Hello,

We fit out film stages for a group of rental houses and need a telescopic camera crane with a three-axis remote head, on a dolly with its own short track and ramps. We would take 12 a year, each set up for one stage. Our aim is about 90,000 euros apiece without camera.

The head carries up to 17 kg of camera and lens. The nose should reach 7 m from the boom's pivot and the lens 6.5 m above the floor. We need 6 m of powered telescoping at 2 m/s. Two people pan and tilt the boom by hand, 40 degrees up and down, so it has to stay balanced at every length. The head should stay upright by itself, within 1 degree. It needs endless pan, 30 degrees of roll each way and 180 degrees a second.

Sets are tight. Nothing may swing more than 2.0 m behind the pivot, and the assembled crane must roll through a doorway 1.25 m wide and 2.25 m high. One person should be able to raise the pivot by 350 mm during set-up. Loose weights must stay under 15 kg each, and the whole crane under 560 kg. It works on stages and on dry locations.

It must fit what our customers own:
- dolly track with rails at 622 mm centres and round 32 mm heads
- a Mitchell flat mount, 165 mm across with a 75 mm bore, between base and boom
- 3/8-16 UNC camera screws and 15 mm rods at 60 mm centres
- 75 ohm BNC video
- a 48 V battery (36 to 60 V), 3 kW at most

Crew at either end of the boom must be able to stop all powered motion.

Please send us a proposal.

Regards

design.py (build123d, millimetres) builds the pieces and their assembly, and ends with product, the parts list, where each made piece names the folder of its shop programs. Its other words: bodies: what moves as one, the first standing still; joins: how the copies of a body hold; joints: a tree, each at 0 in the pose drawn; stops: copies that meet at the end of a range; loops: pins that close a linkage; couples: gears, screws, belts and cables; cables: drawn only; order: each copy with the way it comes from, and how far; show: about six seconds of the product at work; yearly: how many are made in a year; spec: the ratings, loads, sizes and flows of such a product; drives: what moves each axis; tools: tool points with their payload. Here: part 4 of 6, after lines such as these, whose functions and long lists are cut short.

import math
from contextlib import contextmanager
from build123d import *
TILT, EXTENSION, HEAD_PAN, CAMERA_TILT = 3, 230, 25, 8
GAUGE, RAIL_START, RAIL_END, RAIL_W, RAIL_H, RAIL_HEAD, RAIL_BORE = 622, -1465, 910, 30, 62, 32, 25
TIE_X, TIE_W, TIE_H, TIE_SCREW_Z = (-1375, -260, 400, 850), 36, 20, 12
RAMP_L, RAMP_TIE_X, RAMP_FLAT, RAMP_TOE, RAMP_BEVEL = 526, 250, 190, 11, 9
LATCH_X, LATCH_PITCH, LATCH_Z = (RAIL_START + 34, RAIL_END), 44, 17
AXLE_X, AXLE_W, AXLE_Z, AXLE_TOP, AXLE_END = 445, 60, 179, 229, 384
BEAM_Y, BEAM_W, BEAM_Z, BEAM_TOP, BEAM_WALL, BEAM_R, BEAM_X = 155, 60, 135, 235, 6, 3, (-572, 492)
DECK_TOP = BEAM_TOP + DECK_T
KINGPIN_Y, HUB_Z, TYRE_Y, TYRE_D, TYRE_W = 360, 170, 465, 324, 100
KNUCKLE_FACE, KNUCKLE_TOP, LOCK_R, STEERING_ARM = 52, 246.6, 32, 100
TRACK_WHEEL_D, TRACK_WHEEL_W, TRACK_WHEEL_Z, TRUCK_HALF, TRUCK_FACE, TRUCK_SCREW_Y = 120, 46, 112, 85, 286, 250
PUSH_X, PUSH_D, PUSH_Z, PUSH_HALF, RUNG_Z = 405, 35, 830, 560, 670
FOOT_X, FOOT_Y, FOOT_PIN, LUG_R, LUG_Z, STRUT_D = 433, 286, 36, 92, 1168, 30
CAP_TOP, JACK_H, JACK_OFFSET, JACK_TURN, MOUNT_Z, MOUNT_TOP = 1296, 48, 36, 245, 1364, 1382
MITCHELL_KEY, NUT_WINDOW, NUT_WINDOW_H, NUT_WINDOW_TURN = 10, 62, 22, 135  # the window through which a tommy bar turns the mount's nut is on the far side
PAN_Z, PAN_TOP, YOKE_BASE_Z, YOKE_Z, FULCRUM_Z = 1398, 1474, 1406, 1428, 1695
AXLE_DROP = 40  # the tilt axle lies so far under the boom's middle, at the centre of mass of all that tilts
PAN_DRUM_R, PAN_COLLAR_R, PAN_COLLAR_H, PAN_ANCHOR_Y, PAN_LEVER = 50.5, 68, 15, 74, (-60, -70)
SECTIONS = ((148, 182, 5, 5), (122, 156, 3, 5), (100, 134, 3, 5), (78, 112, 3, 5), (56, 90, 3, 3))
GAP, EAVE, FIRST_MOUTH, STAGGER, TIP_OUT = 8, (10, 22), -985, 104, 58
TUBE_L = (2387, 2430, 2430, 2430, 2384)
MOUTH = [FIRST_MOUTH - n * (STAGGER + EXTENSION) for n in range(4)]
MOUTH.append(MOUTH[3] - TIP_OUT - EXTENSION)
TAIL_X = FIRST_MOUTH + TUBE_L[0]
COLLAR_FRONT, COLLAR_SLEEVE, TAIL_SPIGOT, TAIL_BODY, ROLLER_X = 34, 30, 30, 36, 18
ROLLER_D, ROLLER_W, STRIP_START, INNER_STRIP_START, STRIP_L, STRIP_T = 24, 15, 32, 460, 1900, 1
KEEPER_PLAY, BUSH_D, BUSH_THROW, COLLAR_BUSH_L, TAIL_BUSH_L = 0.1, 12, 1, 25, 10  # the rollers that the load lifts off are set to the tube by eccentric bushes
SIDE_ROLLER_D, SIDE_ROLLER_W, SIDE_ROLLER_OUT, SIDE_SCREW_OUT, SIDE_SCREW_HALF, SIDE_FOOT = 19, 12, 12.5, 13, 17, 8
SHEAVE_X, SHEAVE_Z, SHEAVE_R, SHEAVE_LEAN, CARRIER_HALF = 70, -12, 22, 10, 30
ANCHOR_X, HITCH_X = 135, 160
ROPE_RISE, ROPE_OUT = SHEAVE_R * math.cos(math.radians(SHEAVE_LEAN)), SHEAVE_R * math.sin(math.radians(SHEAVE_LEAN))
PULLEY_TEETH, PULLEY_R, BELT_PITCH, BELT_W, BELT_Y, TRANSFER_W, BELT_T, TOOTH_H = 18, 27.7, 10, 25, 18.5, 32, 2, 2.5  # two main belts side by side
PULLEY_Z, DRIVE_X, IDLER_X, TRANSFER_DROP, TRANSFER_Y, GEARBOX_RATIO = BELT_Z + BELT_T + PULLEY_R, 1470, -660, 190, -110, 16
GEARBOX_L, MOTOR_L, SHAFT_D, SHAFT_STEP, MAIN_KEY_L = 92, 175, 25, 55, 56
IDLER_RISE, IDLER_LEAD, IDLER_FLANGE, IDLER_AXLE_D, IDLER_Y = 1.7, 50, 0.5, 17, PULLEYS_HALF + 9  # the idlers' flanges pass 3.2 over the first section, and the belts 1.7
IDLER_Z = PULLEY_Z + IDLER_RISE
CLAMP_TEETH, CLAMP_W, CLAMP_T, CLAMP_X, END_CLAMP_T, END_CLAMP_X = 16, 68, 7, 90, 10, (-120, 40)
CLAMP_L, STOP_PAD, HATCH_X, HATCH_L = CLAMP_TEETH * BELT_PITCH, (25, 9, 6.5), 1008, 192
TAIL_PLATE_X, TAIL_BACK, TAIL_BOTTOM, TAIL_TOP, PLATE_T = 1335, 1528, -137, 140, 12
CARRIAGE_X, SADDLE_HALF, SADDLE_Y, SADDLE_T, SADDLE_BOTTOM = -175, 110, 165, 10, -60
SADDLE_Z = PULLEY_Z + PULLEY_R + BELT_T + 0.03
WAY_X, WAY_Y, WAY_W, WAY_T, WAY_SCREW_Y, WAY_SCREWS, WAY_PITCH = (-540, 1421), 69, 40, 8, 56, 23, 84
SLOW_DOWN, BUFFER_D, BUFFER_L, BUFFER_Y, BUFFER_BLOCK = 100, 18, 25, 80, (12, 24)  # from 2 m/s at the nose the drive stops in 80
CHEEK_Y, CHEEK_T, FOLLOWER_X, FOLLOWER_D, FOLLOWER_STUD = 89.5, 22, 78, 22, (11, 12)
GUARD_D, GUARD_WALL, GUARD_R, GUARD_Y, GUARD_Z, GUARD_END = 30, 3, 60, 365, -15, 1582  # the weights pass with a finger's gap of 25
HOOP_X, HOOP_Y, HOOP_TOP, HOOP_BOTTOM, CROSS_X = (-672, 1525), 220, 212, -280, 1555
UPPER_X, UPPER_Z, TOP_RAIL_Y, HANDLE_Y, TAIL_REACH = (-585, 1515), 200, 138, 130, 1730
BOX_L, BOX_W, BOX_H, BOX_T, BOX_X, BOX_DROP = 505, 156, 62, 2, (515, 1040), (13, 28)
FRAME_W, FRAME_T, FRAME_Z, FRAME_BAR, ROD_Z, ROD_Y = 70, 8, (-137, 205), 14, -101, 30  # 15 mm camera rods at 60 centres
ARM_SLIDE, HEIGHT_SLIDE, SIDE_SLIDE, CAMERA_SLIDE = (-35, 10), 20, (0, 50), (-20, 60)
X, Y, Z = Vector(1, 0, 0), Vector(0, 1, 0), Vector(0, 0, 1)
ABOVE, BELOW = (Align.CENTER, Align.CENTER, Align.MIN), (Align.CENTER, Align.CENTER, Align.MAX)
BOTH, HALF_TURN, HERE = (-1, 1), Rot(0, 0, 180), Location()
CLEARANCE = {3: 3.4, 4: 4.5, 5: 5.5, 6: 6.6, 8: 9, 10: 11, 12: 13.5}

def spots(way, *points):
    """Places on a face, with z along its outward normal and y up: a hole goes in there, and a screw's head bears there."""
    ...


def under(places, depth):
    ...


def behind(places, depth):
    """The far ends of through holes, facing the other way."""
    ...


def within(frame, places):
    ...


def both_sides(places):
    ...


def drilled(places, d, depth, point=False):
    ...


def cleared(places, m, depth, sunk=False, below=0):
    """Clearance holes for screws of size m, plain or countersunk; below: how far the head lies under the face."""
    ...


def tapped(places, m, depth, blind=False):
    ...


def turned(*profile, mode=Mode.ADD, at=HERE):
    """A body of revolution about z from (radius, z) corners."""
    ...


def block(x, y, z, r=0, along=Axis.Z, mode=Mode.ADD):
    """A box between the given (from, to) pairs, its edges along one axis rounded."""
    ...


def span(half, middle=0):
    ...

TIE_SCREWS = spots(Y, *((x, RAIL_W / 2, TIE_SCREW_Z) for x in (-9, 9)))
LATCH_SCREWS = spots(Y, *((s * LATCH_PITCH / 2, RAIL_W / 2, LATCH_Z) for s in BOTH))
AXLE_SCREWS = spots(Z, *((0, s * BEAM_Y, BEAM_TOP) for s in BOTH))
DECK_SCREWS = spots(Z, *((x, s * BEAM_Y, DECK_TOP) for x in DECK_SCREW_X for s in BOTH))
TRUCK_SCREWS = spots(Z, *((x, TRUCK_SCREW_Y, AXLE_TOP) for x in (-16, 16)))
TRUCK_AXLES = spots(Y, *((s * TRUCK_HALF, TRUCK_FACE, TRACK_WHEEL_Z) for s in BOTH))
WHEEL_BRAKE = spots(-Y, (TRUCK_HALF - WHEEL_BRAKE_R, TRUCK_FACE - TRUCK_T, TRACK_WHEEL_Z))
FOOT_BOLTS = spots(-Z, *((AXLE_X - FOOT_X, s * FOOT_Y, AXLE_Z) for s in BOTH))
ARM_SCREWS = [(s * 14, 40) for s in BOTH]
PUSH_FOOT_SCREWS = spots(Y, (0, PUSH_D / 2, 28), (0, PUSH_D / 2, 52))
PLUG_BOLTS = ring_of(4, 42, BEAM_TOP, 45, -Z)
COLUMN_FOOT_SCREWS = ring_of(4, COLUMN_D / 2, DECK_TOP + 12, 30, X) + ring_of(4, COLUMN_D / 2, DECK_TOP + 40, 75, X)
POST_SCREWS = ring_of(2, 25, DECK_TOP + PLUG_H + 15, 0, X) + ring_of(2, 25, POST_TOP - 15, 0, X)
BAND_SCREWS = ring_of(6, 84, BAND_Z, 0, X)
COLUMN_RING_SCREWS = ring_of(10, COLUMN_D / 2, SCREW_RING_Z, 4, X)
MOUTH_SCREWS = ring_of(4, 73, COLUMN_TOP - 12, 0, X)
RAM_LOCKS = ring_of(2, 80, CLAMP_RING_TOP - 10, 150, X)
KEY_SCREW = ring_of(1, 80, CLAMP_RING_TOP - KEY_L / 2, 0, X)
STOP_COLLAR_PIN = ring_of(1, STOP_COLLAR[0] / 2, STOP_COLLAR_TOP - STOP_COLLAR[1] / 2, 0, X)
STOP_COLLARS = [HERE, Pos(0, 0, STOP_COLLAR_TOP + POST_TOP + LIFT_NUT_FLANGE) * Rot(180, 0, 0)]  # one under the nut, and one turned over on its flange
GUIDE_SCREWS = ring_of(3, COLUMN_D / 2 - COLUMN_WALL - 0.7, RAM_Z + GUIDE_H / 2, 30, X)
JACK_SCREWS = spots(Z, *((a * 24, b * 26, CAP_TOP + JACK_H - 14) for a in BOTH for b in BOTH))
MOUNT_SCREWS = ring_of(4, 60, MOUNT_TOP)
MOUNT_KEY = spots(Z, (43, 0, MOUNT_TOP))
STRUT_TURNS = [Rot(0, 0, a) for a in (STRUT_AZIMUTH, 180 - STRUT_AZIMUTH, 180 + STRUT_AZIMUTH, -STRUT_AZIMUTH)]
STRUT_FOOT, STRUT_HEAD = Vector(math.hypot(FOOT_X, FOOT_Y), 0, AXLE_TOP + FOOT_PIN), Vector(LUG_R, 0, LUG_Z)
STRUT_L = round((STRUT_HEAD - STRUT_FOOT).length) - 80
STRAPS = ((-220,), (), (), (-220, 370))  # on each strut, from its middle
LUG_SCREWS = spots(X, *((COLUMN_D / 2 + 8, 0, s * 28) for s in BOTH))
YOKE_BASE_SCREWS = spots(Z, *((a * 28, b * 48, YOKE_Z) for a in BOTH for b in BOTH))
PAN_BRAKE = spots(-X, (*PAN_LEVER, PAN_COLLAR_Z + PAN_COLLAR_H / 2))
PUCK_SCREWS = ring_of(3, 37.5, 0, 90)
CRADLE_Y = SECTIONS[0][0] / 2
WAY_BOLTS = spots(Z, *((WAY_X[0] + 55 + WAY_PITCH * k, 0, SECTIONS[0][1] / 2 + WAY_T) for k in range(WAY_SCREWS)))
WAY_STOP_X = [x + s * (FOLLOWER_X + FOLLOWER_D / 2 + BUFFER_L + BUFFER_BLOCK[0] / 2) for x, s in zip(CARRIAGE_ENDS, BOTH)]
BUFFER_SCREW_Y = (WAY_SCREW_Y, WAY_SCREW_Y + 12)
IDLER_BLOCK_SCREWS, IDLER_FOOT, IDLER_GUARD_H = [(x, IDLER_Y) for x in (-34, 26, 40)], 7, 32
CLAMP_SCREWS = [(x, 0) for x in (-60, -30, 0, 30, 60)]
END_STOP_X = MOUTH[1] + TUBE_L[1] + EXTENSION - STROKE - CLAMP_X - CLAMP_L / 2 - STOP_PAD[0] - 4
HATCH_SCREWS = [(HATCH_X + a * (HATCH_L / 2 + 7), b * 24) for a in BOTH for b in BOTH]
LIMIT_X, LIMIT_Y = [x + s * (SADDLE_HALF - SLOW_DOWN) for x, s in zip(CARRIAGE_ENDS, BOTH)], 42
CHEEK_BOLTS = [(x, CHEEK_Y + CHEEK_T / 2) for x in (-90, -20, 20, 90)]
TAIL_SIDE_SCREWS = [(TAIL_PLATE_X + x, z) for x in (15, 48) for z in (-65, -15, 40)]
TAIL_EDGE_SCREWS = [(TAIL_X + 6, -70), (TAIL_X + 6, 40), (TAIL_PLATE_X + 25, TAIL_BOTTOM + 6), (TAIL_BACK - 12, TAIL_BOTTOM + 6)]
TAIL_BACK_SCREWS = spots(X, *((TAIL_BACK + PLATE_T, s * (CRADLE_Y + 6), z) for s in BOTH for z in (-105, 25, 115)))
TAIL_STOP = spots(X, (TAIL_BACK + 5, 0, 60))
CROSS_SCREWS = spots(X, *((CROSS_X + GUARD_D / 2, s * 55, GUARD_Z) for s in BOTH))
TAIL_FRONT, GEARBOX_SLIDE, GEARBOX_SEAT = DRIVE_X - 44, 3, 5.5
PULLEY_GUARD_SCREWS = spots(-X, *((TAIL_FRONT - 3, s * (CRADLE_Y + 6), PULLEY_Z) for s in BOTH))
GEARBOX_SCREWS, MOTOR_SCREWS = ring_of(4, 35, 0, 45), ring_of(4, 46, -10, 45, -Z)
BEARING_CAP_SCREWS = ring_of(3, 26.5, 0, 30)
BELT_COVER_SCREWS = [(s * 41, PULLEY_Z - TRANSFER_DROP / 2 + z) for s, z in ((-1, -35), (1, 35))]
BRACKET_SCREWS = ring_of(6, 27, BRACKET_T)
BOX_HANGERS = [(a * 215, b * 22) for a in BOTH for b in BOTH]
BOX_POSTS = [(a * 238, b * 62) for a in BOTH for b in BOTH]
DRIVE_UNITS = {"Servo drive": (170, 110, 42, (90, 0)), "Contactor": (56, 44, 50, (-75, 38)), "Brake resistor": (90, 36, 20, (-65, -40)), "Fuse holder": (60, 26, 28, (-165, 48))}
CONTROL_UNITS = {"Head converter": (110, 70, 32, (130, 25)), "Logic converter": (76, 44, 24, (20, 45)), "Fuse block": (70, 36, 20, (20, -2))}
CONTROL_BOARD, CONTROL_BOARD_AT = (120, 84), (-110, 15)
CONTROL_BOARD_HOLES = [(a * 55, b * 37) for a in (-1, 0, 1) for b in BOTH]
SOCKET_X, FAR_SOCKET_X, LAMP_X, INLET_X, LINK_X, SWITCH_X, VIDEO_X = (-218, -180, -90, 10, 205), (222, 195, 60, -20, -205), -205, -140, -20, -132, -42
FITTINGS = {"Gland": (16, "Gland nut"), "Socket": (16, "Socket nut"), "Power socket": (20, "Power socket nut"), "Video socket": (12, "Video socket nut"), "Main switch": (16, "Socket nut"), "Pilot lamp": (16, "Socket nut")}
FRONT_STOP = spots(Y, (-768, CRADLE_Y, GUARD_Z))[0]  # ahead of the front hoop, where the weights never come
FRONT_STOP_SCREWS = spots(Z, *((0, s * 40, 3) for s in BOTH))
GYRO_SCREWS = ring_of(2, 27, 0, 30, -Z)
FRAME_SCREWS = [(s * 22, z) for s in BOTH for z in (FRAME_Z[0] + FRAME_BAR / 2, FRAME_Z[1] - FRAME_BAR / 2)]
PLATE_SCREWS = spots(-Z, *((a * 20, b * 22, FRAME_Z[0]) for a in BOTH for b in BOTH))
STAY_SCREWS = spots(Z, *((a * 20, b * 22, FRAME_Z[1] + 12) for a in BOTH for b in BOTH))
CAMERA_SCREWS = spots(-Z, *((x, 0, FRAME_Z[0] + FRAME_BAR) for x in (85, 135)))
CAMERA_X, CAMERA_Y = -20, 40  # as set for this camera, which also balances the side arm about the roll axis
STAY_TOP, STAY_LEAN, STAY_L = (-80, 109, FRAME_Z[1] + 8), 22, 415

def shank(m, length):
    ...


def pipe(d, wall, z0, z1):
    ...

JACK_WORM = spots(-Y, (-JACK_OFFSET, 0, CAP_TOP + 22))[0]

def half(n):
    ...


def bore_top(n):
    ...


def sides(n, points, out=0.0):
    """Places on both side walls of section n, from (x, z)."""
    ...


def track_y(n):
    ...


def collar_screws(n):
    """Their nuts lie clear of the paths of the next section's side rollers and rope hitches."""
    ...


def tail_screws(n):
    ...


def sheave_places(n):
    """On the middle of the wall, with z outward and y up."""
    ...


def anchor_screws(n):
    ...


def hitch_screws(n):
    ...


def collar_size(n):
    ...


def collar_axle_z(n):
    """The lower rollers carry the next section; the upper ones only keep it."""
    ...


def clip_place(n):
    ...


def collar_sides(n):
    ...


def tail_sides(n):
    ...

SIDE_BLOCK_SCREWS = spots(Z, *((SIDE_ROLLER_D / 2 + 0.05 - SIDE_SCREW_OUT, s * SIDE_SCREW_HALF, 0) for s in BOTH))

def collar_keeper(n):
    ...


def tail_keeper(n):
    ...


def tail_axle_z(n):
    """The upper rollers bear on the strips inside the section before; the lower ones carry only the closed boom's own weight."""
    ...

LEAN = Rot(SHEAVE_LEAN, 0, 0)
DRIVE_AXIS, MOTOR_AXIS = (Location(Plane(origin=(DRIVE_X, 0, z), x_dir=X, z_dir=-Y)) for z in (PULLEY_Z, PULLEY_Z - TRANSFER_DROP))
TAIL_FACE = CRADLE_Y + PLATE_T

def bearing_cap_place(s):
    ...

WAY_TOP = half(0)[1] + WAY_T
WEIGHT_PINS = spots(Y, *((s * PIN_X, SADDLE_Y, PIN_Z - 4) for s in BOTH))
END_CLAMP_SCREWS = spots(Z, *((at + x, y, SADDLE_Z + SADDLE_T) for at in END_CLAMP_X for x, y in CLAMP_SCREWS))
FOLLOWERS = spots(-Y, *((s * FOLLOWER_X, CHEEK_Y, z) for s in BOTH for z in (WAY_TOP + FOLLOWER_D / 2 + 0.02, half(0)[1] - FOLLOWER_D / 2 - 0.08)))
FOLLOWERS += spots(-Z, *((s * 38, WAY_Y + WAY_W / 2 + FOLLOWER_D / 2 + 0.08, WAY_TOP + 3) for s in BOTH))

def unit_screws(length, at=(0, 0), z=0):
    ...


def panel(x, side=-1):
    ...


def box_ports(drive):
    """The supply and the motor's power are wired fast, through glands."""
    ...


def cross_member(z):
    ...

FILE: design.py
def make_plate_bar():
    across = PLATE_SCREWS[1].position.Y - PLATE_SCREWS[0].position.Y
    with BuildPart() as p:
        cross_member(FRAME_SCREWS[0][1])
        with BuildSketch(Plane.XY.offset(FRAME_Z[0])):
            with Locations(*((q.position.X, sum(SIDE_SLIDE) / 2) for q in PLATE_SCREWS[::2])):
                SlotCenterToCenter(across + SIDE_SLIDE[1] - SIDE_SLIDE[0], CLEARANCE[5] + 0.3, rotation=90)
        extrude(amount=FRAME_BAR, mode=Mode.SUBTRACT)
    return p.part


def make_camera_plate():
    """About the camera's middle plane."""
    z = FRAME_Z[0] + FRAME_BAR
    with BuildPart() as p:
        block((-170, 215), span(45), (z, z + 10), 6)
        block((-150, -55), span(25), (z, z + 10), 11.5, mode=Mode.SUBTRACT)
        tapped(under(PLATE_SCREWS, FRAME_BAR), 5, 10)
        with BuildSketch(Plane.XY.offset(z)):  # the two 3/8-16 UNC camera screws slide in it
            first, last = (q.position.X + CAMERA_X + play for q, play in zip(CAMERA_SCREWS, CAMERA_SLIDE))
            with Locations(((first + last) / 2, 0)):
                SlotCenterToCenter(last - first, 10.2)
        extrude(amount=10, mode=Mode.SUBTRACT)
    return p.part


STAY = Pos(*STAY_TOP) * Rot(0, STAY_LEAN, 0)


def make_stay_bracket():
    z = FRAME_Z[1]
    with BuildPart() as p:
        with BuildSketch(Plane.XY.offset(z)) as s:
            Polygon((FRAME_W / 2, -34), (FRAME_W / 2, 34), (-40, 34), (-55, STAY_TOP[1] + 18), (-102, STAY_TOP[1] + 18), (-102, 48), (-FRAME_W / 2, -34), align=None)
            fillet(s.vertices(), 9)
        extrude(amount=12)
        cleared(STAY_SCREWS, 5, 12)
        drilled([STAY * Pos(0, 0, 20)], 15.1, 45)
        tapped(spots(Y, (STAY_TOP[0] - 1, STAY_TOP[1] + 18, z + 6)), 4, 16)
    return p.part


def make_rod(length):
    with BuildPart() as p:
        pipe(15, 1.5, 0, length)
    return p.part


def make_gyro():
    with BuildPart() as p:
        block(span(32), span(32), (0, 26), 5)
        tapped(GYRO_SCREWS, 5, 12)
    return p.part


# ---------------------------------------------------------------- the camera that the head carries, about the tilt axis
LENS_AXIS = Rot(0, -90, 0)

def make_camera():
    base = FRAME_Z[0] + FRAME_BAR + 10
    with BuildPart() as p:
        block((42, 172), span(55), (-80, 64), 8, Axis.Y)
        block((50, 165), span(44), (base, -80), 3)
        turned((0, -42), (40, -42), (40, -22), (0, -22), at=LENS_AXIS)
        block((95, 168), span(40), (64, 100), 6, Axis.Y)
        block((58, 166), span(11), (106, 124), 4, Axis.X)
        for x in (58, 146):
            block((x, x + 18), span(9), (64, 106))
        block((172, 244), span(46), (-48, 95), 8, Axis.Y)
        drilled(spots(-Y, *((x, -11, 115) for x in range(84, 140, 13))), 7, 22)
        for x, z in ((70, 40), (100, 40), (135, 30)):
            turned((0, 0), (10, 0), (9, 7), (0, 7), at=spots(-Y, (x, -55, z))[0])
        drilled(under(CAMERA_SCREWS, 10), 9.525, 12)
        drilled(spots(X, *((170, s * ROD_Y, ROD_Z) for s in BOTH)), 15, 130)
    return p.part


def make_lens():
    with BuildPart() as p:
        turned((0, -22), (36, -22), (36, 10), (44, 16), (44, 52), (48, 52), (48, 78), (45, 78), (45, 96), (54, 104), (54, 124), (51, 124), (51, 134), (56, 138), (56, 196), (58, 196), (58, 206), (55, 206), (55, 226), (48, 226), (0, 232), at=LENS_AXIS)
        turned((0, -4), (11, -4), (11, 2), (10, 3), (0, 3), at=spots(-Y, (-165, -56, 0))[0])
    return p.part


def make_matte_box():
    with BuildPart() as p:
        block((-244, -212), span(68), span(62), 8, Axis.X)
        add(Solid.make_loft([Wire.make_rect(2 * z, 2 * y, Plane(origin=(x, 0, 0), x_dir=Z, z_dir=X)) for x, y, z in ((-244, 62, 56), (-266, 86, 66))]))
        add(Solid.make_loft([Wire.make_rect(2 * z, 2 * y, Plane(origin=(x, 0, 0), x_dir=Z, z_dir=X)) for x, y, z in ((-244, 58, 52), (-266, 83, 63))]), mode=Mode.SUBTRACT)
        turned((0, 200), (55, 200), (55, 250), (0, 250), at=LENS_AXIS, mode=Mode.SUBTRACT)
        with Locations((-228, -35, 62), (-228, 35, 62)):
            Cylinder(6, 12, align=ABOVE)
    return p.part


def make_lens_motor():
    """Stands on both rods, with its pinion under the lens."""
    with BuildPart() as p:
        block(span(9), span(ROD_Y + 12), span(11, ROD_Z), 6, Axis.X)
        block(span(9), (-52, -22), (ROD_Z, -58), 6, Axis.X)
        turned((0, -12), (14, -12), (14, 12), (0, 12), at=Pos(0, -44, -56) * LENS_AXIS)
        drilled(spots(X, *((9, s * ROD_Y, ROD_Z) for s in BOTH)), 15, 18)
    return p.part


def make_camera_screw():
    with BuildPart() as p:
        turned(*shank(9.525, 19), (4.7625, 0), (10, 0), (10, 4), (0, 4))
        block(span(10), span(1), (2, 4), mode=Mode.SUBTRACT)
    return p.part


# ---------------------------------------------------------------- the plan: where each copy goes, on which body, and in which order
# Screws without a lock nut go in with medium thread lock, except in plastics and those set by hand.
AT, BOUGHT, BODIES, JOINS, STEPS = {}, {}, {"track": []}, [], [[]]
STANDARD = {"Cap screw": "ISO4762", "Button screw": "ISO7380", "Sunk screw": "ISO10642", "Set screw": "ISO4026"}
BEARINGS = {6004: (20, 42, 12), 6205: (25, 52, 15), 6902: (15, 28, 7), 7001: (12, 28, 8), 32008: (40, 68, 19), 71808: (40, 52, 7)}
SPECIAL_BEARINGS = {6902: ("sealed full-complement ball bearing 6902, 3.5 kN static", 18), 71808: ("sealed angular contact bearing 71808 AC, 5 kN static", 31), 7001: ("sealed angular contact bearing 7001 AC, 6.8 kN static thrust", 21), 32008: ("tapered roller bearing 32008 X, 70 kN static", 270)}  # with their grams


def xyz(v):
    return [round(c, 4) + 0.0 for c in Vector(v)]


def point(frame, *p):
    return xyz((frame * Pos(*p)).position)


def heading(frame, way=Z):
    return xyz((frame * Pos(way)).position - frame.position)


def lying(frame, *p):
    """Turns a piece's z toward the near side, with its y up."""
    return frame * spots(-Y, p or (0, 0, 0))[0]


def copy(name, body, place):
    AT.setdefault(name, []).append(place)
    BODIES.setdefault(body, []).append(f"{name}-{len(AT[name])}")
    return BODIES[body][-1]


def put(name, body, places, way=Z, travel=60, joined=(), **words):
    """Copies of one piece. Each comes along way, in its own frame; those that come the same way go in one step."""
    places = places if isinstance(places, list) else [places]
    names, ways = [copy(name, body, p) for p in places], [heading(p, way) for p in places]
    for w in sorted({tuple(w) for w in ways}):
        STEPS[-1].append({"put": [n for n, v in zip(names, ways) if tuple(v) == w], **(words or {"from": list(w), "travel": travel})})
    JOINS.extend([n, joined[1], joined[0]] for n in names if joined)
    return names[0]


def unit(place, way, travel, *parts):
    """The parts of one bought unit in one step, as (name, body), with a place of its own if it lies otherwise."""
    names = [copy(name, body, own[0] if own else place) for name, body, *own in parts]
    STEPS[-1].append({"put": names, "from": heading(place, way), "travel": travel})
    return names


@contextmanager
def group(name, way, travel):
    """What is built aside, and then goes in as one."""
    STEPS.append([])
    yield
    steps = STEPS.pop()
    STEPS[0].append({"group": name, "steps": steps})
    STEPS[-1].append({"put": ["@" + name], "from": xyz(way), "travel": travel})


def screw(kind, m, length, body, places):
    name = f"{kind} screw M{m}x{length}"
    BOUGHT[name] = {"bought": f"{STANDARD[kind + ' screw']} M{m}x{length}", "finish": "stainless steel"}
    return put(name, body, places, travel=length + 2)


def bolt(kind, m, length, grip, body, places):
    screw(kind, m, length, body, places)
    BOUGHT[f"Lock nut M{m}"] = {"bought": f"ISO7040 M{m}"}
    put(f"Lock nut M{m}", body, behind(places, grip), travel=length - grip + 2)


def dowel(d, length, body, places, into, hardened=False, captive=False):
    """An m6 pin in a reamed hole; one that nothing keeps from walking out goes in with retaining compound."""
    name = f"Dowel {d}x{length}"
    BOUGHT[name] = {"bought": f"hardened and ground pin {d} m6 x {length}", "material": "steel", "finish": "steel"} if hardened else {"bought": f"ISO2338 {d}x{length}"}
    return put(name, body, places, Z, length + 12, ("press" if captive else "glue", into))


def clinch(m, body, places, wall, into):
    """Steel threads on the inside of a thin wall."""
    BOUGHT[f"Clinch nut M{m}"] = {"bought": f"CLINCH M{m}"}
    put(f"Clinch nut M{m}", body, behind(places, wall), travel=4, joined=("press", into))


def through_sleeve(sleeve, length, places, body="arm"):
    """A screw through a tube, with a sleeve inside that takes its preload."""
    put(sleeve, body, behind(places, 0), -Z, 34)
    screw("Button", 8, length, body, places)


def bearing(size, place, way, travel, inner, outer, on=None, into=None):
    """inner, outer: the bodies of its rings; on, into: the shaft or housing where one is pressed."""
    for ring, share in (("inner", 0.4), ("outer", 0.6)):
        name, grams = SPECIAL_BEARINGS.get(size, (f"BEARING {size}", 0))
        BOUGHT[f"Bearing {size} {ring}"] = {"bought": name, **({"material": "steel", "grams": share * grams} if grams else {})}
    rings = unit(place, way, travel, (f"Bearing {size} inner", inner), (f"Bearing {size} outer", outer))
    JOINS.extend([ring, seat, "press"] for ring, seat in zip(rings, (on, into)) if seat)


def saddles(name, body, tube, places):
    """places: where the tube's axis meets that of the crossing tube, with z toward it and x along it."""
    put(name, body, places, travel=50, joined=("glue", tube))


def seat(at, toward, along):
    return Location(Plane(origin=at, x_dir=along, z_dir=toward))


def lay_track():
    rails = [Pos(0, s * GAUGE / 2, 0) for s in BOTH]
    for k, rail in enumerate(rails):
        name = put("Rail", "track", rail, Y, 60)
        put("Rail spigot", "track", within(rail, spots(-X, (RAIL_START, 0, RAIL_H - RAIL_HEAD / 2)) + spots(X, (RAIL_END, 0, RAIL_H - RAIL_HEAD / 2))), travel=45, joined=("glue", name))
        if k == 0:
            put("Tie", "track", [Pos(x, 0, 0) for x in TIE_X], Y)
    put("Ramp", "track", within(Pos(RAIL_END, 0, 0), rails), X, 30)
    put("Tie", "track", Pos(RAIL_END + RAMP_TIE_X, 0, 0), Z, 70)
    screw("Button", 6, 45, "track", within([Pos(x, 0, 0) for x in (*TIE_X, RAIL_END + RAMP_TIE_X)], both_sides(within(rails[1], TIE_SCREWS))))
    latches = within(rails, within([Pos(x, 0, 0) for x in LATCH_X], both_sides([HERE])))
    put("Rail latch", "track", latches, Y, 20)
    screw("Button", 4, 6, "track", within(latches, under(LATCH_SCREWS, -2)))


AXLES = both_sides([Pos(-AXLE_X, 0, 0)])
TRUCKS = both_sides([Pos(s * AXLE_X, 0, 0) for s in BOTH])
TRACK_WHEELS = within(TRUCKS, under(TRUCK_AXLES, TRUCK_FACE - GAUGE / 2))
KNUCKLES = {f"{end} {side}": Pos(a * AXLE_X, s * KINGPIN_Y, 0) * Rot(0, 0, 90 - 90 * s) for end, a in (("front", -1), ("rear", 1)) for side, s in (("left", -1), ("right", 1))}
STUB = spots(Y, (0, KNUCKLE_FACE, HUB_Z))[0]
HUB = STUB * Pos(0, 0, TYRE_Y - KINGPIN_Y - KNUCKLE_FACE)


def build_chassis():
    put("Axle bar", "dolly", AXLES[0])
    for s in BOTH:
        beam = put("Side beam", "dolly", Pos(0, s * BEAM_Y, 0), Y * s, 270)
        put("Beam plug", "dolly", [seat((x, s * BEAM_Y, (BEAM_Z + BEAM_TOP) / 2), X * e, Y) for x, e in zip(BEAM_X, BOTH)], travel=15, joined=("press", beam))
    put("Axle bar", "dolly", AXLES[1], Y, 600)
    screw("Cap", 12, 25, "dolly", within(AXLES, AXLE_SCREWS))
    put("Deck", "dolly", HERE)
    screw("Sunk", 6, 20, "dolly", DECK_SCREWS)
    put("Strut foot", "dolly", within(STRUT_TURNS, [Pos(STRUT_FOOT.X, 0, AXLE_TOP)]))
    screw("Sunk", 10, 65, "dolly", within(AXLES, FOOT_BOLTS))
    put("Truck", "dolly", TRUCKS, -Z)
    put("Wheel brake", "dolly", within(TRUCKS, under(WHEEL_BRAKE, -3)), travel=57)
    screw("Cap", 10, 70, "dolly", within(TRUCKS, TRUCK_SCREWS))
    for k, wheel in enumerate(TRACK_WHEELS):
        unit(wheel, Z, 20, ("Track wheel core", "dolly"), ("Track wheel", f"track wheel {k + 1}"))
    bolt("Cap", 12, 80, 63, "dolly", under(TRACK_WHEELS, -16))


def build_steering():
    for k, (name, at) in enumerate(KNUCKLES.items()):
        body = name + " knuckle"
        put("Kingpin bush", "dolly", within(at, spots(Z, (0, 0, AXLE_TOP)) + spots(-Z, (0, 0, AXLE_Z))), travel=22, joined=("press", f"Axle bar-{k // 2 + 1}"))
        put("Washer M8", "dolly", at * Pos(0, -LOCK_R, AXLE_TOP), travel=5)
        knuckle = put("Knuckle", body, at, Y, 80)
        dowel(16, 80, body, at * Pos(0, 0, KNUCKLE_TOP - 81), knuckle)
        put("Steering arm", body, at * Pos(0, 0, KNUCKLE_TOP + 4) * Rot(0, 180 * (1 - k % 2), 0), Z * BOTH[k % 2], 20)
        screw("Cap", 6, 20, body, within(at, spots(Z, *((x, y, KNUCKLE_TOP + 8) for x, y in ARM_SCREWS))))
        put("Steering lock", "dolly", at * Pos(0, -LOCK_R, KNUCKLE_TOP), travel=32)
        put("Stub axle", body, at * STUB, travel=22)
        unit(at * HUB, Z, 80, ("Wheel bearings", body), ("Rim", name + " tyre"), ("Tyre", name + " tyre"))
        put("Hub washer", body, at * HUB * Pos(0, 0, 27), travel=25)
        screw("Cap", 8, 20, body, [at * HUB * Pos(0, 0, 30)])
    for end, a in (("front", -1), ("rear", 1)):
        rod = Pos(a * AXLE_X + STEERING_ARM, 0, KNUCKLE_TOP + 8)
        put("Tie rod", end + " tie rod", rod, travel=20)
        for side, s in (("left", -1), ("right", 1)):
            put("Shoulder screw", f"{end} {side} knuckle", rod * Pos(0, s * KINGPIN_Y, 0), travel=20)


def build_push_bar():
    feet = [Pos(PUSH_X, s * BEAM_Y, DECK_TOP) * Rot(0, 0, 90 - 90 * s) for s in BOTH]
    put("Push foot", "dolly", feet)
    screw("Cap", 10, 80, "dolly", under(feet, -70))
    uprights = [put("Push upright", "dolly", foot, travel=80) for foot in feet]
    screw("Button", 6, 10, "dolly", within(feet, PUSH_FOOT_SCREWS))
    with group("push rung", Z, PUSH_Z - RUNG_Z):
        saddles("Push saddle", "dolly", put("Push rung", "dolly", lying(HERE, PUSH_X, 0, RUNG_Z)), [seat((PUSH_X, s * BEAM_Y, RUNG_Z), Y * s, Z) for s in BOTH])
    through_sleeve("Push sleeve", 55, [spots(Y * s, (PUSH_X, s * (BEAM_Y + PUSH_D / 2), RUNG_Z))[0] for s in BOTH], "dolly")
    for s, upright in zip(BOTH, uprights):
        saddles("Push saddle", "dolly", upright, [seat((PUSH_X, s * BEAM_Y, PUSH_Z), Z, Y)])
    bar = put("Push bar", "dolly", lying(HERE, PUSH_X, 0, PUSH_Z), Y, 30)
    knobs = [Pos(PUSH_X, s * BEAM_Y, PUSH_Z + PUSH_D / 2) for s in BOTH]
    put("Push sleeve", "dolly", behind(knobs, 0), -Z, 34)
    put("Push bar knob", "dolly", knobs, travel=58)
    put("Push bar cap", "dolly", [spots(Y * s, (PUSH_X, s * PUSH_HALF, PUSH_Z))[0] for s in BOTH], travel=15, joined=("press", bar))


JACK = Rot(0, 0, JACK_TURN + 90)
# A strut is a turnbuckle, left-handed at its foot: a turn of the tube is 3 mm, and a jam nut locks each end
STRUT_FITTINGS = (("Left-hand strut end", "Left-hand jam nut", "Left-hand rod end"), ("Strut end", "Jam nut", "Rod end"))


def build_column():
    put("Column foot", "dolly", HERE)
    screw("Cap", 10, 30, "dolly", PLUG_BOLTS)
    put("Nut post", "dolly", HERE, travel=40)
    with group("spindle", Z, 500):
        unit(HERE, Z, 20, ("Lift nut", "dolly"), ("Lift spindle", "spindle", JACK))
        for collar in within(JACK, STOP_COLLARS):
            dowel(10, 35, "spindle", within(collar, under(STOP_COLLAR_PIN, 36.5)), put("Stop collar", "spindle", collar, -Z, 110), hardened=True)
    screw("Button", 6, 10, "dolly", POST_SCREWS)
    put("Column tube", "dolly", HERE, travel=1100)
    screw("Button", 6, 16, "dolly", COLUMN_FOOT_SCREWS)
    screw("Button", 6, 6, "dolly", COLUMN_RING_SCREWS)
    put("Column band", "dolly", HERE, travel=480)
    screw("Button", 6, 25, "dolly", BAND_SCREWS)
    with group("ram", Z, 930):
        put("Ram cap", "ram", HERE, travel=35, joined=("weld", put("Ram", "ram", HERE)))
        with group("clamp ring", -Z, 880):
            put("Clamp ring", "dolly", HERE)
            put("Ram key", "dolly", HERE, -X, 10)
            screw("Button", 4, 25, "dolly", KEY_SCREW)
        put("Mouth bush", "dolly", HERE, -Z, 860)
        put("Ram guide", "ram", HERE, -Z)
        screw("Sunk", 5, 10, "ram", GUIDE_SCREWS)
    screw("Button", 6, 12, "dolly", MOUTH_SCREWS)
    put("Ram lock", "dolly", under(RAM_LOCKS, -4), travel=32)
    unit(JACK, Z, 50, ("Jack case", "ram"), ("Jack wheel", "spindle"), ("Jack worm", "jack worm", JACK * JACK_WORM))
    screw("Cap", 8, 45, "ram", within(JACK, JACK_SCREWS))
    put("Shaft washer", "spindle", Pos(0, 0, CAP_TOP + 38), travel=15)
    screw("Button", 6, 12, "spindle", [Pos(0, 0, CAP_TOP + 40)])
    put("Head sleeve", "ram", JACK)
    lugs = [t * Pos(0, 0, LUG_Z) for t in STRUT_TURNS]
    put("Strut lug", "dolly", lugs, X, 25)
    screw("Cap", 6, 16, "dolly", within(lugs, LUG_SCREWS))
    way = (STRUT_HEAD - STRUT_FOOT).normalized()
    for k, turn in enumerate(STRUT_TURNS):
        strut = turn * seat((STRUT_HEAD + STRUT_FOOT) / 2, way, Y.cross(way))
        with group(f"strut {k + 1}", heading(strut, X), 60):
            tube = put("Strut tube", "dolly", strut)
            ends = [strut * Rot(0, 90 - 90 * s, 0) for s in BOTH]
            for end, (plug, nut, eye) in zip(ends, STRUT_FITTINGS):
                put(plug, "dolly", end * Pos(0, 0, STRUT_L / 2), travel=16, joined=("weld", tube))
                put(nut, "dolly", end * Pos(0, 0, STRUT_L / 2 + 11), travel=10)
                put(eye, "dolly", end * Pos(0, 0, (STRUT_HEAD - STRUT_FOOT).length / 2), travel=26)
            if STRAPS[k]:
                put("Strut strap", "dolly", [strut * Pos(0, 0, z) for z in STRAPS[k]], joined=("tie", tube), in_place="wound")
        screw("Cap", 10, 35, "dolly", within(turn, spots(-Y, *((v.X, -18, v.Z) for v in (STRUT_FOOT, STRUT_HEAD)))))


def fit_encoder(place, shaft, cap):
    JOINS.append([unit(place, Z, 12, ("Encoder", "yoke"), ("Encoder magnet", shaft))[1], cap, "glue"])


def build_pan():
    with group("mount", Z, 30):
        put("Mount plate", "ram", JACK)
        post = put("Pan post", "ram", JACK, travel=40)
        dowel(MITCHELL_KEY, 20, "ram", within(JACK, under(MOUNT_KEY, 6)), post)
        put("Castle nut", "ram", JACK, -Z, 18)
    screw("Sunk", 8, 100, "ram", within(JACK, MOUNT_SCREWS))
    put("Pan collar", "yoke", HERE, travel=90)
    put("Pan brake", "yoke", PAN_BRAKE, travel=82)
    with group("pan housing", Z, 80):
        housing = put("Pan housing", "yoke", HERE)
        bearing(32008, Pos(0, 0, PAN_Z), -Z, 22, "ram", "yoke", into=housing)
        put("Pan spacer", "ram", Pos(0, 0, PAN_Z + 19))
        bearing(32008, Pos(0, 0, PAN_TOP - 25), Z, 28, "ram", "yoke", into=housing)
    cap = put("Pan cap", "ram", Pos(0, 0, PAN_TOP - 6), travel=10)
    screw("Sunk", 8, 30, "ram", [Pos(0, 0, PAN_TOP + 7)])
    base = put("Yoke base", "yoke", HERE, travel=80)
    screw("Sunk", 8, 30, "yoke", YOKE_BASE_SCREWS)
    dowel(12, 45, "yoke", [Pos(0, PAN_ANCHOR_Y, YOKE_Z - 45)], base)
    fit_encoder(Pos(0, 0, PAN_TOP), "ram", cap)
    screw("Cap", 3, 10, "yoke", within(Pos(0, 0, PAN_TOP + 5), PUCK_SCREWS))


FULCRUM = Pos(0, 0, FULCRUM_Z)
ARM = FULCRUM * Rot(0, TILT, 0) * Pos(0, 0, AXLE_DROP)
TUBES = [ARM * Pos(x, 0, 0) for x in MOUTH]
STAGES = ["arm", *(f"stage {n}" for n in range(1, 5))]
FORWARD, UPWARD = heading(ARM, -X), heading(ARM)
COLLAR_AXLES, TAIL_AXLES = (160, 135, 110, 90), (0, 120, 100, 75, 55)


def fit_rollers(n, frame, x, fixed, keeper, seats, runs_on, length, into, way, bush):
    """fixed, keeper: the heights of the two axles; seats: those of the keeper's bushes and their set screws."""
    for z in (fixed, keeper):
        put("Guide roller", STAGES[n], [lying(frame, x, s * track_y(runs_on), z) for s in BOTH], way, 35)
    dowel(8, length, STAGES[n], [lying(frame, x, length / 2, fixed)], into, hardened=True)
    near = put(bush, STAGES[n], within(frame, seats[0]), travel=COLLAR_BUSH_L + 2)
    dowel(8, length, STAGES[n], [lying(frame, x, length / 2, keeper)], near, hardened=True)
    screw("Set", 4, 10, STAGES[n], within(frame, seats[1]))


def fit_side_rollers(body, places):
    for place in places:
        axle = place * Pos(0, 0, SIDE_ROLLER_OUT) * Rot(-90, 0, 0)
        with group(f"side roller {len(AT.get('Side block', [])) + 1}", heading(place), 30):
            fork = put("Side block", body, place)
            put("Side roller", body, axle, -Y, 20)
            dowel(6, 24, body, [axle * Pos(0, 0, -12)], fork, hardened=True)
        screw("Cap", 5, 16, body, within(place, under(SIDE_BLOCK_SCREWS, -SIDE_FOOT)))


def line_section(n, tube):
    """Hard strips under the top wall, for the tail rollers of the next section."""
    put("Running strip", STAGES[n], [TUBES[n] * Pos(INNER_STRIP_START, s * track_y(n + 1), bore_top(n) - STRIP_T / 2) for s in BOTH], X, TUBE_L[n] - INNER_STRIP_START + 10, ("glue", tube))


def fit_carriers(n, places, way):
    for place in within(TUBES[n], places):
        STEPS[-1].append({"put": [copy("Sheave carrier", STAGES[n], place)], "from": heading(ARM, way), "travel": SHEAVE_X + 45})
        screw("Sunk", 4, 10, STAGES[n], within(place, spots(Z, *((s * CARRIER_HALF, 0, 1.5) for s in BOTH))))


def fit_sheaves(n, places):
    for place in within(TUBES[n], places):
        put("Sheave", STAGES[n], place * LEAN, travel=15)
        screw("Sunk", 5, 12, STAGES[n], [place * LEAN * Pos(0, 0, 3.4)])


def nest_section(n):
    body, tube, tail, parent = STAGES[n], TUBES[n], TUBES[n] * Pos(TUBE_L[n], 0, 0), TUBES[n - 1]
    with group(f"section {n}", FORWARD, TUBE_L[n] + 100):
        name = put(f"Section {n}", body, tube)
        put("Running strip", body, [tube * Pos(STRIP_START, s * track_y(n), t * (half(n)[1] + STRIP_T / 2)) * Rot(90 - 90 * t, 0, 0) for s in BOTH for t in BOTH], travel=10, joined=("glue", name))
        if n > 1:
            clinch(4, body, within(tube, sides(n, hitch_screws(n))), SECTIONS[n][2], name)
        if n == 3:  # the last section has no sheaves to pass them
            fit_carriers(n, sheave_places(n)[:2], -X)
        if n < 4:
            clinch(5, body, within(tube, sides(n, collar_screws(n))), SECTIONS[n][2], name)
            line_section(n, name)
            fit_carriers(n, sheave_places(n)[2:], X)
            fit_sheaves(n, sheave_places(n)[2:])
        block_name = put(f"Tail block {n}", body, tail, X, 35)
        screw("Sunk", 4, 10, body, within(tube, sides(n, tail_screws(n))))
        fit_rollers(n, tail, ROLLER_X, *tail_axle_z(n)[::-1], tail_keeper(n), n, TAIL_AXLES[n], block_name, X, "Short eccentric bush")
        fit_side_rollers(body, within(tail, tail_sides(n)))
        if n > 1:
            hitches = within(tube, sides(n, [(TUBE_L[n] - HITCH_X, SHEAVE_Z - ROPE_RISE)]))
            put("Rope hitch", body, hitches, travel=15)
            screw("Sunk", 4, 12, body, within(tube, sides(n, hitch_screws(n), 7.2)))
    body, wall = STAGES[n - 1], SECTIONS[n - 1][2]
    if n < 4:
        for k, place in enumerate(behind(within(parent, sides(n - 1, [(ANCHOR_X, SHEAVE_Z + ROPE_RISE)])), wall)):
            with group(f"anchor {n}.{k + 1}", FORWARD, ANCHOR_X + 30):
                put("Rope anchor" if n > 1 else "First rope anchor", body, place)
                put("Turnbuckle", body, place * Pos(0, 0, 3.2) * Rot(0, 90, 0), X, 10)
        screw("Sunk", 4, wall + 7, body, within(parent, sides(n - 1, anchor_screws(n - 1))))
    if n in (2, 3):
        fit_carriers(n - 1, sheave_places(n - 1)[:2], -X)
    if n > 1:
        fit_sheaves(n - 1, sheave_places(n - 1)[:2])
    with group(f"collar {n}", FORWARD, STAGGER + EXTENSION + 60):
        collar = put(f"Collar {n}", body, parent)
        fit_rollers(n - 1, parent, -ROLLER_X, *collar_axle_z(n - 1), collar_keeper(n - 1), n, COLLAR_AXLES[n - 1], collar, -X, "Long eccentric bush")
        fit_side_rollers(body, within(parent, collar_sides(n - 1)))
        skid = parent * Pos(0, 0, -collar_size(n - 1)[1])
        put("Skid plate", body, skid, -Z, 10)
        screw("Button", 4, 10, body, within(skid, spots(-Z, *((x, 0, -4) for x in (6, 22)))))
        put("Cable clip" if n < 4 else "Nose cable clip", body, parent * clip_place(n - 1), travel=10)
        screw("Button", 5, 12, body, under([parent * clip_place(n - 1)], -3))
    screw("Cap", 5, 14, body, within(parent, sides(n - 1, collar_screws(n - 1), 8)))


DRIVE, GEARBOX, IDLER = ARM * DRIVE_AXIS, ARM * MOTOR_AXIS * Pos(0, 0, CRADLE_Y), lying(ARM, IDLER_X, 0, IDLER_Z)
BELT_LANES = [Rot(180, 0, 0) * Pos(0, 0, BELT_Y), Pos(0, 0, BELT_Y)]  # along a pulley's axis: the far belt and the near one
MOTOR, CARRIAGE = GEARBOX * Pos(0, 0, -GEARBOX_L), ARM * Pos(CARRIAGE_X, 0, 0)


def build_drive():
    h = half(0)[1]
    with group("tail", heading(ARM, X), 110):
        put("Near tail plate", "arm", ARM)
        put("Tail wall", "arm", ARM, Y, 20)
        put("Buffer", "arm", within(ARM, spots(-X, *((TAIL_X, s * 52, -40) for s in BOTH))), travel=12)
        put("Tail floor", "arm", ARM, -Z, 20)
        unit(GEARBOX, -Z, 60, ("Gearbox case", "arm"), ("Gearbox output", "gearbox output"), ("Gearbox input", "rotor"))
        screw("Cap", 6, 16, "arm", within(GEARBOX * Pos(0, 0, GEARBOX_SEAT), GEARBOX_SCREWS))
        with group("drive shaft", Y, 60):
            put("Drive shaft", "drive pulley", DRIVE)
            put("Main key", "drive pulley", DRIVE, X, 10)
            for lane, way in zip(BELT_LANES, (-Z, Z)):
                put("Main pulley", "drive pulley", DRIVE * lane, way, 165)
            put("Long spacer", "drive pulley", DRIVE, travel=115)
        put("Far tail plate", "arm", ARM, Y, 20)
        for s in BOTH:
            cap = ARM * bearing_cap_place(s)
            bearing(6004, cap * Pos(0, 0, -PLATE_T), Z, 60, "drive pulley", "arm", on="Drive shaft-1" if s > 0 else None)
            put("Bearing cap", "arm", cap, travel=50)
            screw("Sunk", 4, 12, "arm", within(cap, under(BEARING_CAP_SCREWS, -4)))
        screw("Sunk", 6, 25, "arm", within(ARM, sides(0, TAIL_EDGE_SCREWS, PLATE_T)))
        put("Short spacer", "drive pulley", DRIVE * Pos(0, 0, TAIL_FACE), travel=45)
        put("Key", "drive pulley", DRIVE * Pos(0, 0, -TRANSFER_Y), X, 10)
        shafts = (("drive pulley", DRIVE), ("gearbox output", ARM * MOTOR_AXIS))
        with group("transfer drive", heading(DRIVE), 40):
            for body, axis in shafts:
                put("Pulley", body, axis * Pos(0, 0, -TRANSFER_Y), travel=40)
            put("Transfer belt", "arm", ARM * Pos(DRIVE_X, TRANSFER_Y, PULLEY_Z - TRANSFER_DROP / 2) * Rot(0, 90, 0), in_place="wound")  # endless, and only looped over both pulleys by hand
        for body, axis in shafts:
            put("Shaft washer", body, axis * Pos(0, 0, 18 - TRANSFER_Y), travel=10)
            screw("Button", 6, 12, body, [axis * Pos(0, 0, 20 - TRANSFER_Y)])
        unit(MOTOR, -Z, 110, ("Motor stator", "arm"), ("Motor rotor", "rotor"))
        screw("Cap", 5, 20, "arm", within(MOTOR, MOTOR_SCREWS))
    screw("Sunk", 5, 16, "arm", within(ARM, sides(0, TAIL_SIDE_SCREWS, PLATE_T - 1)))
    screw("Cap", 8, 12, "arm", within(ARM, spots(Z, (END_STOP_X, 0, h))))
    with group("idler", UPWARD, 40):
        put("Idler axle", "arm", IDLER)
        for k, lane in enumerate(BELT_LANES):
            unit(IDLER * lane, Z, 55, ("Idler bearings", "arm"), ("Idler", f"idler {k + 1}"))
        for s in BOTH:
            put("Idler block", "arm", ARM * Pos(IDLER_X, s * IDLER_Y, IDLER_Z), Y * s, 20)
    feet = within(ARM, spots(Z, *((IDLER_X + x, s * y, h + IDLER_FOOT) for x, y in IDLER_BLOCK_SCREWS for s in BOTH)))
    screw("Button", 5, 12, "arm", feet[:4])
    put("Idler guard", "arm", ARM * Pos(IDLER_X + IDLER_BLOCK_SCREWS[2][0], 0, h + IDLER_FOOT), Y, 110)
    screw("Button", 5, 45, "arm", under(feet[4:], -IDLER_GUARD_H))
    screw("Cap", 6, 30, "arm", within(ARM, spots(-X, *((IDLER_X - 26, s * IDLER_Y, IDLER_Z) for s in BOTH))))
    switches = [ARM * Pos(x, LIMIT_Y, h) for x in LIMIT_X]
    put("Limit switch", "arm", switches, travel=10)
    screw("Cap", 3, 8, "arm", within(switches, spots(Z, *((s * 12, 0, 5) for s in BOTH))))


def fit_stop_button(place, wall):
    put("Stop button", "arm", place, travel=42)
    put("Stop button nut", "arm", behind([place], wall), travel=34)


def fit_main_belt():
    """The middle of each is clamped to the first section through the hatch."""
    put("Main belt", "arm", [ARM * Pos(0, -s * BELT_Y, PULLEY_Z) for s in BOTH], in_place="threaded")  # cut to length, their ends in two clamps on the carriage; drawn endless
    clamp = TUBES[1] * Pos(TUBE_L[1] - CLAMP_X, 0, half(1)[1])
    name = put("Belt clamp", "stage 1", clamp, path=[heading(ARM, Z * 30), heading(ARM, Y * -130)])
    screw("Sunk", 5, 12, "stage 1", within(clamp, spots(Z, *((x, y, CLAMP_T) for x, y in CLAMP_SCREWS))))
    put("Stop pad", "stage 1", clamp * Pos(-(CLAMP_L + STOP_PAD[0]) / 2, 0, 0), travel=70, joined=("glue", name))
    put("Hatch", "arm", ARM, -Y, 130)
    screw("Button", 4, 6, "arm", within(ARM, spots(Z, *((x, y, half(0)[1] + 2) for x, y in HATCH_SCREWS))))

def build_carriage():
    put("Pulley guard", "arm", ARM, Y, 180)
    screw("Sunk", 4, 10, "arm", within(ARM, PULLEY_GUARD_SCREWS))
    for s in BOTH:
        put("Carriage rail", "arm", ARM * Pos(0, s * WAY_Y, WAY_TOP - WAY_T / 2) * Rot(90 - 90 * s, 0, 0), Z * s, 15)
        screw("Cap", 5, 14, "arm", within(ARM * Pos(0, s * WAY_SCREW_Y, 0), WAY_BOLTS))
        put("Buffer block", "arm", [ARM * Pos(x, s * WAY_Y, WAY_TOP) * Rot(0, 0, 90 - 90 * s) for x in WAY_STOP_X], travel=10)
        screw("Cap", 6, 30, "arm", within(ARM, spots(Z, *((x, s * y, WAY_TOP + BUFFER_BLOCK[1]) for x in WAY_STOP_X for y in BUFFER_SCREW_Y))))
        put("Buffer", "arm", [ARM * spots(X * -e, (x - e * BUFFER_BLOCK[0] / 2, s * BUFFER_Y, WAY_TOP + FOLLOWER_D / 2))[0] for x, e in zip(WAY_STOP_X, BOTH)], travel=10)
    for k, side in enumerate(within(CARRIAGE, both_sides([HERE]))):
        with group(f"cheek {k + 1}", heading(side, Y), 30):
            put("Carriage cheek", "carriage", side)
            put("Cam follower", "carriage", within(side, FOLLOWERS), travel=25)
    with group("saddle", UPWARD, 280):
        put("Carriage saddle", "carriage", CARRIAGE)
        put("Weight pin", "carriage", within(CARRIAGE, both_sides(WEIGHT_PINS)), travel=28)
        put("Lock nut M12", "carriage", behind(within(CARRIAGE, both_sides(WEIGHT_PINS)), SADDLE_T), travel=18)
    screw("Cap", 8, 25, "carriage", within(CARRIAGE, both_sides(spots(Z, *((x, y, SADDLE_Z + SADDLE_T) for x, y in CHEEK_BOLTS)))))
    for x in END_CLAMP_X:
        put("Belt end clamp", "carriage", CARRIAGE * Pos(x, 0, SADDLE_Z) * Rot(180, 0, 0), path=[heading(ARM, Z * -8), heading(ARM, X * 340), heading(ARM, Y * -130)])
    screw("Sunk", 5, 20, "carriage", within(CARRIAGE, END_CLAMP_SCREWS))
    cover = lying(ARM, DRIVE_X, -TAIL_FACE, PULLEY_Z - TRANSFER_DROP / 2)
    put("Belt cover", "arm", cover)
    screw("Button", 4, 12, "arm", within(ARM, spots(-Y, *((DRIVE_X + x, -TAIL_FACE - 4, z) for x, z in BELT_COVER_SCREWS))))
    with group("tail back", heading(ARM, X), 50):
        put("Tail back", "arm", ARM)
        fit_stop_button(ARM * TAIL_STOP[0], 5)
    screw("Cap", 6, 20, "arm", within(ARM, TAIL_BACK_SCREWS))
    put("Tail lid", "arm", ARM, Z, 10)
    screw("Button", 4, 10, "arm", within(ARM, spots(Z, *((TAIL_BACK + 6, s * 45, TAIL_TOP + 6) for s in BOTH))))


BOXES = [ARM * Pos(x, 0, -half(0)[1] - drop) for x, drop in zip(BOX_X, BOX_DROP)]
# The head cable's plug, and those of the link cable
BOX_PLUGS = [BOXES[box] * panel(x) * Rot(0, 0, turn) for box, x, turn in ((0, SOCKET_X[0], 215), (0, SOCKET_X[4], -25), (1, LINK_X, 205))]


def build_boxes():
    for drive, (name, box, drop) in enumerate(zip(("Control", "Drive"), BOXES, BOX_DROP)):
        inside = box * Pos(0, 0, -BOX_T)
        with group(name.lower() + " box", heading(ARM, -Z), 30):
            put(name + " chassis", "arm", box)
            for fitting, place in box_ports(drive):
                put(fitting, "arm", box * place, travel=22)
                put(FITTINGS[fitting][1], "arm", behind([box * place], BOX_T), travel=20 if fitting in ("Main switch", "Pilot lamp") else 13)
            if not drive:
                holes = within(box * Pos(*CONTROL_BOARD_AT, 0), spots(-Z, *((x, y, 0) for x, y in CONTROL_BOARD_HOLES)))
                put("Standoff", "arm", holes, -Z, 10, ("press", "Control chassis-1"))
                put("Control board", "arm", box * Pos(*CONTROL_BOARD_AT, -8) * Rot(180, 0, 0))
                screw("Button", 3, 6, "arm", under(holes, -9.6))
            for what, (length, _, _, at) in (DRIVE_UNITS if drive else CONTROL_UNITS).items():
                put(what, "arm", inside * Pos(*at, 0), -Z)
                screw("Button", 4, 10, "arm", within(box, unit_screws(length, at)))
            posts = within(box, spots(Z, *((x, y, 0) for x, y in BOX_POSTS)))
            put("Box post", "arm", under(posts, BOX_H - BOX_T), -Z)
            screw("Button", 4, 10, "arm", posts)
        hangers = within(box, spots(Z, *((x, y, 0) for x, y in BOX_HANGERS)))
        put(name + " box spacer", "arm", hangers, -Y, 120)
        screw("Cap", 5, drop + 7, "arm", behind(hangers, BOX_T))
        put("Box cover", "arm", box * Pos(0, 0, -BOX_H), -Z)
        screw("Button", 4, 10, "arm", behind(posts, BOX_H))
    put("Power plug", "arm", BOX_PLUGS, travel=16)
    unit(ARM * FRONT_STOP, Z, 10, ("Stop box", "arm"), ("Stop box button", "arm", ARM * FRONT_STOP * Pos(0, 0, 44)))
    screw("Button", 4, 8, "arm", within(ARM * FRONT_STOP, FRONT_STOP_SCREWS))


def build_guards():
    r, guard = GUARD_D / 2, ARM * Pos(0, 0, GUARD_Z)
    seats = lambda toward, along, *points: [guard * seat(p, toward, along) for p in points]
    bolts = lambda places: through_sleeve("Guard sleeve", 55, under(places, -r))
    with group("tail guard", heading(ARM, X), 60):
        bar = put("Cross bar", "arm", lying(guard, CROSS_X, 0, 0))
        ends = [seats(Y * s, X, (CROSS_X, s * GUARD_Y, 0))[0] for s in BOTH]
        saddles("Guard saddle", "arm", bar, ends)
        feet = seats(-X, Y, *((CROSS_X, s * HANDLE_Y, 0) for s in BOTH))
        with group("tail handle", heading(ARM, X), 20):
            saddles("Guard saddle", "arm", put("Tail handle", "arm", guard * seat((CROSS_X, 0, 0), X, Y)), feet)
        bolts(feet)
        with group("rear hoop", FORWARD, 20):
            halves = both_sides([Rot(0, 0, 90)])
            far = put("Far rear hoop", "arm", ARM * Pos(HOOP_X[1], 0, 0) * halves[0])
            near = put("Near rear hoop", "arm", ARM * Pos(HOOP_X[1], 0, 0) * halves[1], X, 20, ("weld", far))
            for s, tube in zip(BOTH, (near, far)):
                put("Hoop foot", "arm", ARM * Pos(HOOP_X[1], s * HANDLE_Y, HOOP_BOTTOM), -Z, 10, ("glue", tube))
        heads = within(guard, spots(X, *((CROSS_X + r, s * HOOP_Y, 0) for s in BOTH)))
        put("Guard sleeve", "arm", behind(heads, 0) + under(heads, 2 * GUARD_D), -Z, 34)
        bolt("Button", 8, 70, 2 * GUARD_D, "arm", heads)
    through_sleeve("Guard sleeve", 40, within(ARM, CROSS_SCREWS))
    brackets = within(ARM, sides(0, [(HOOP_X[0], GUARD_Z)]))
    put("Rail bracket", "arm", brackets, travel=10)
    screw("Cap", 5, 12, "arm", within(brackets, BRACKET_SCREWS))
    for s, name in zip(BOTH, ("Near lower rail", "Far lower rail")):
        rail = put(name, "arm", guard * Rot(90 - 90 * s, 0, 0), Y, 60)
        put("Rail cap", "arm", within(guard, spots(X, (GUARD_END, s * GUARD_Y, 0))), travel=15, joined=("press", rail))
    bolts(ends)
    screw("Button", 8, 25, "arm", within(guard, spots(Z, *((HOOP_X[0], s * (CRADLE_Y + 40), r) for s in BOTH))))
    bows = [("Front hoop", guard * Pos(HOOP_X[0], 0, 0) * Rot(0, 0, 90), seats(-Z, Y, *((HOOP_X[0], s * HOOP_Y, 0) for s in BOTH)))]
    bows += [("Upper rail", guard * Pos(sum(UPPER_X) / 2, s * GUARD_Y, 0), seats(-Z, X, *((x, s * GUARD_Y, 0) for x in UPPER_X))) for s in BOTH]
    for k, (name, place, feet) in enumerate(bows):
        with group(f"guard bow {k + 1}", UPWARD, 240):
            saddles("Guard saddle", "arm", put(name, "arm", place), feet)
        put("Guard sleeve", "arm", behind(under(feet, -r), 0), -Z, 34)
        put("Guard knob", "arm", under(feet, -r), travel=57)
    for s in BOTH:
        rail = ARM * seat((0, s * TOP_RAIL_Y, HOOP_TOP + GUARD_D), X, -Z)
        crowns = within(ARM, spots(Z, *((x, s * TOP_RAIL_Y, HOOP_TOP + r) for x in HOOP_X)))
        put("Guard sleeve", "arm", behind(crowns, 0), -Z, 34)
        name = put("Top rail", "arm", rail, -X, 20)
        put("Rail plug", "arm", [rail * Pos(0, 0, x + e * 22) * Rot(90 - 90 * e, 0, 0) for x, e in zip(HOOP_X, BOTH)], travel=42, joined=("glue", name))
        for crown in behind(crowns, GUARD_D):
            put("Guard knob", "arm", crown, travel=57)
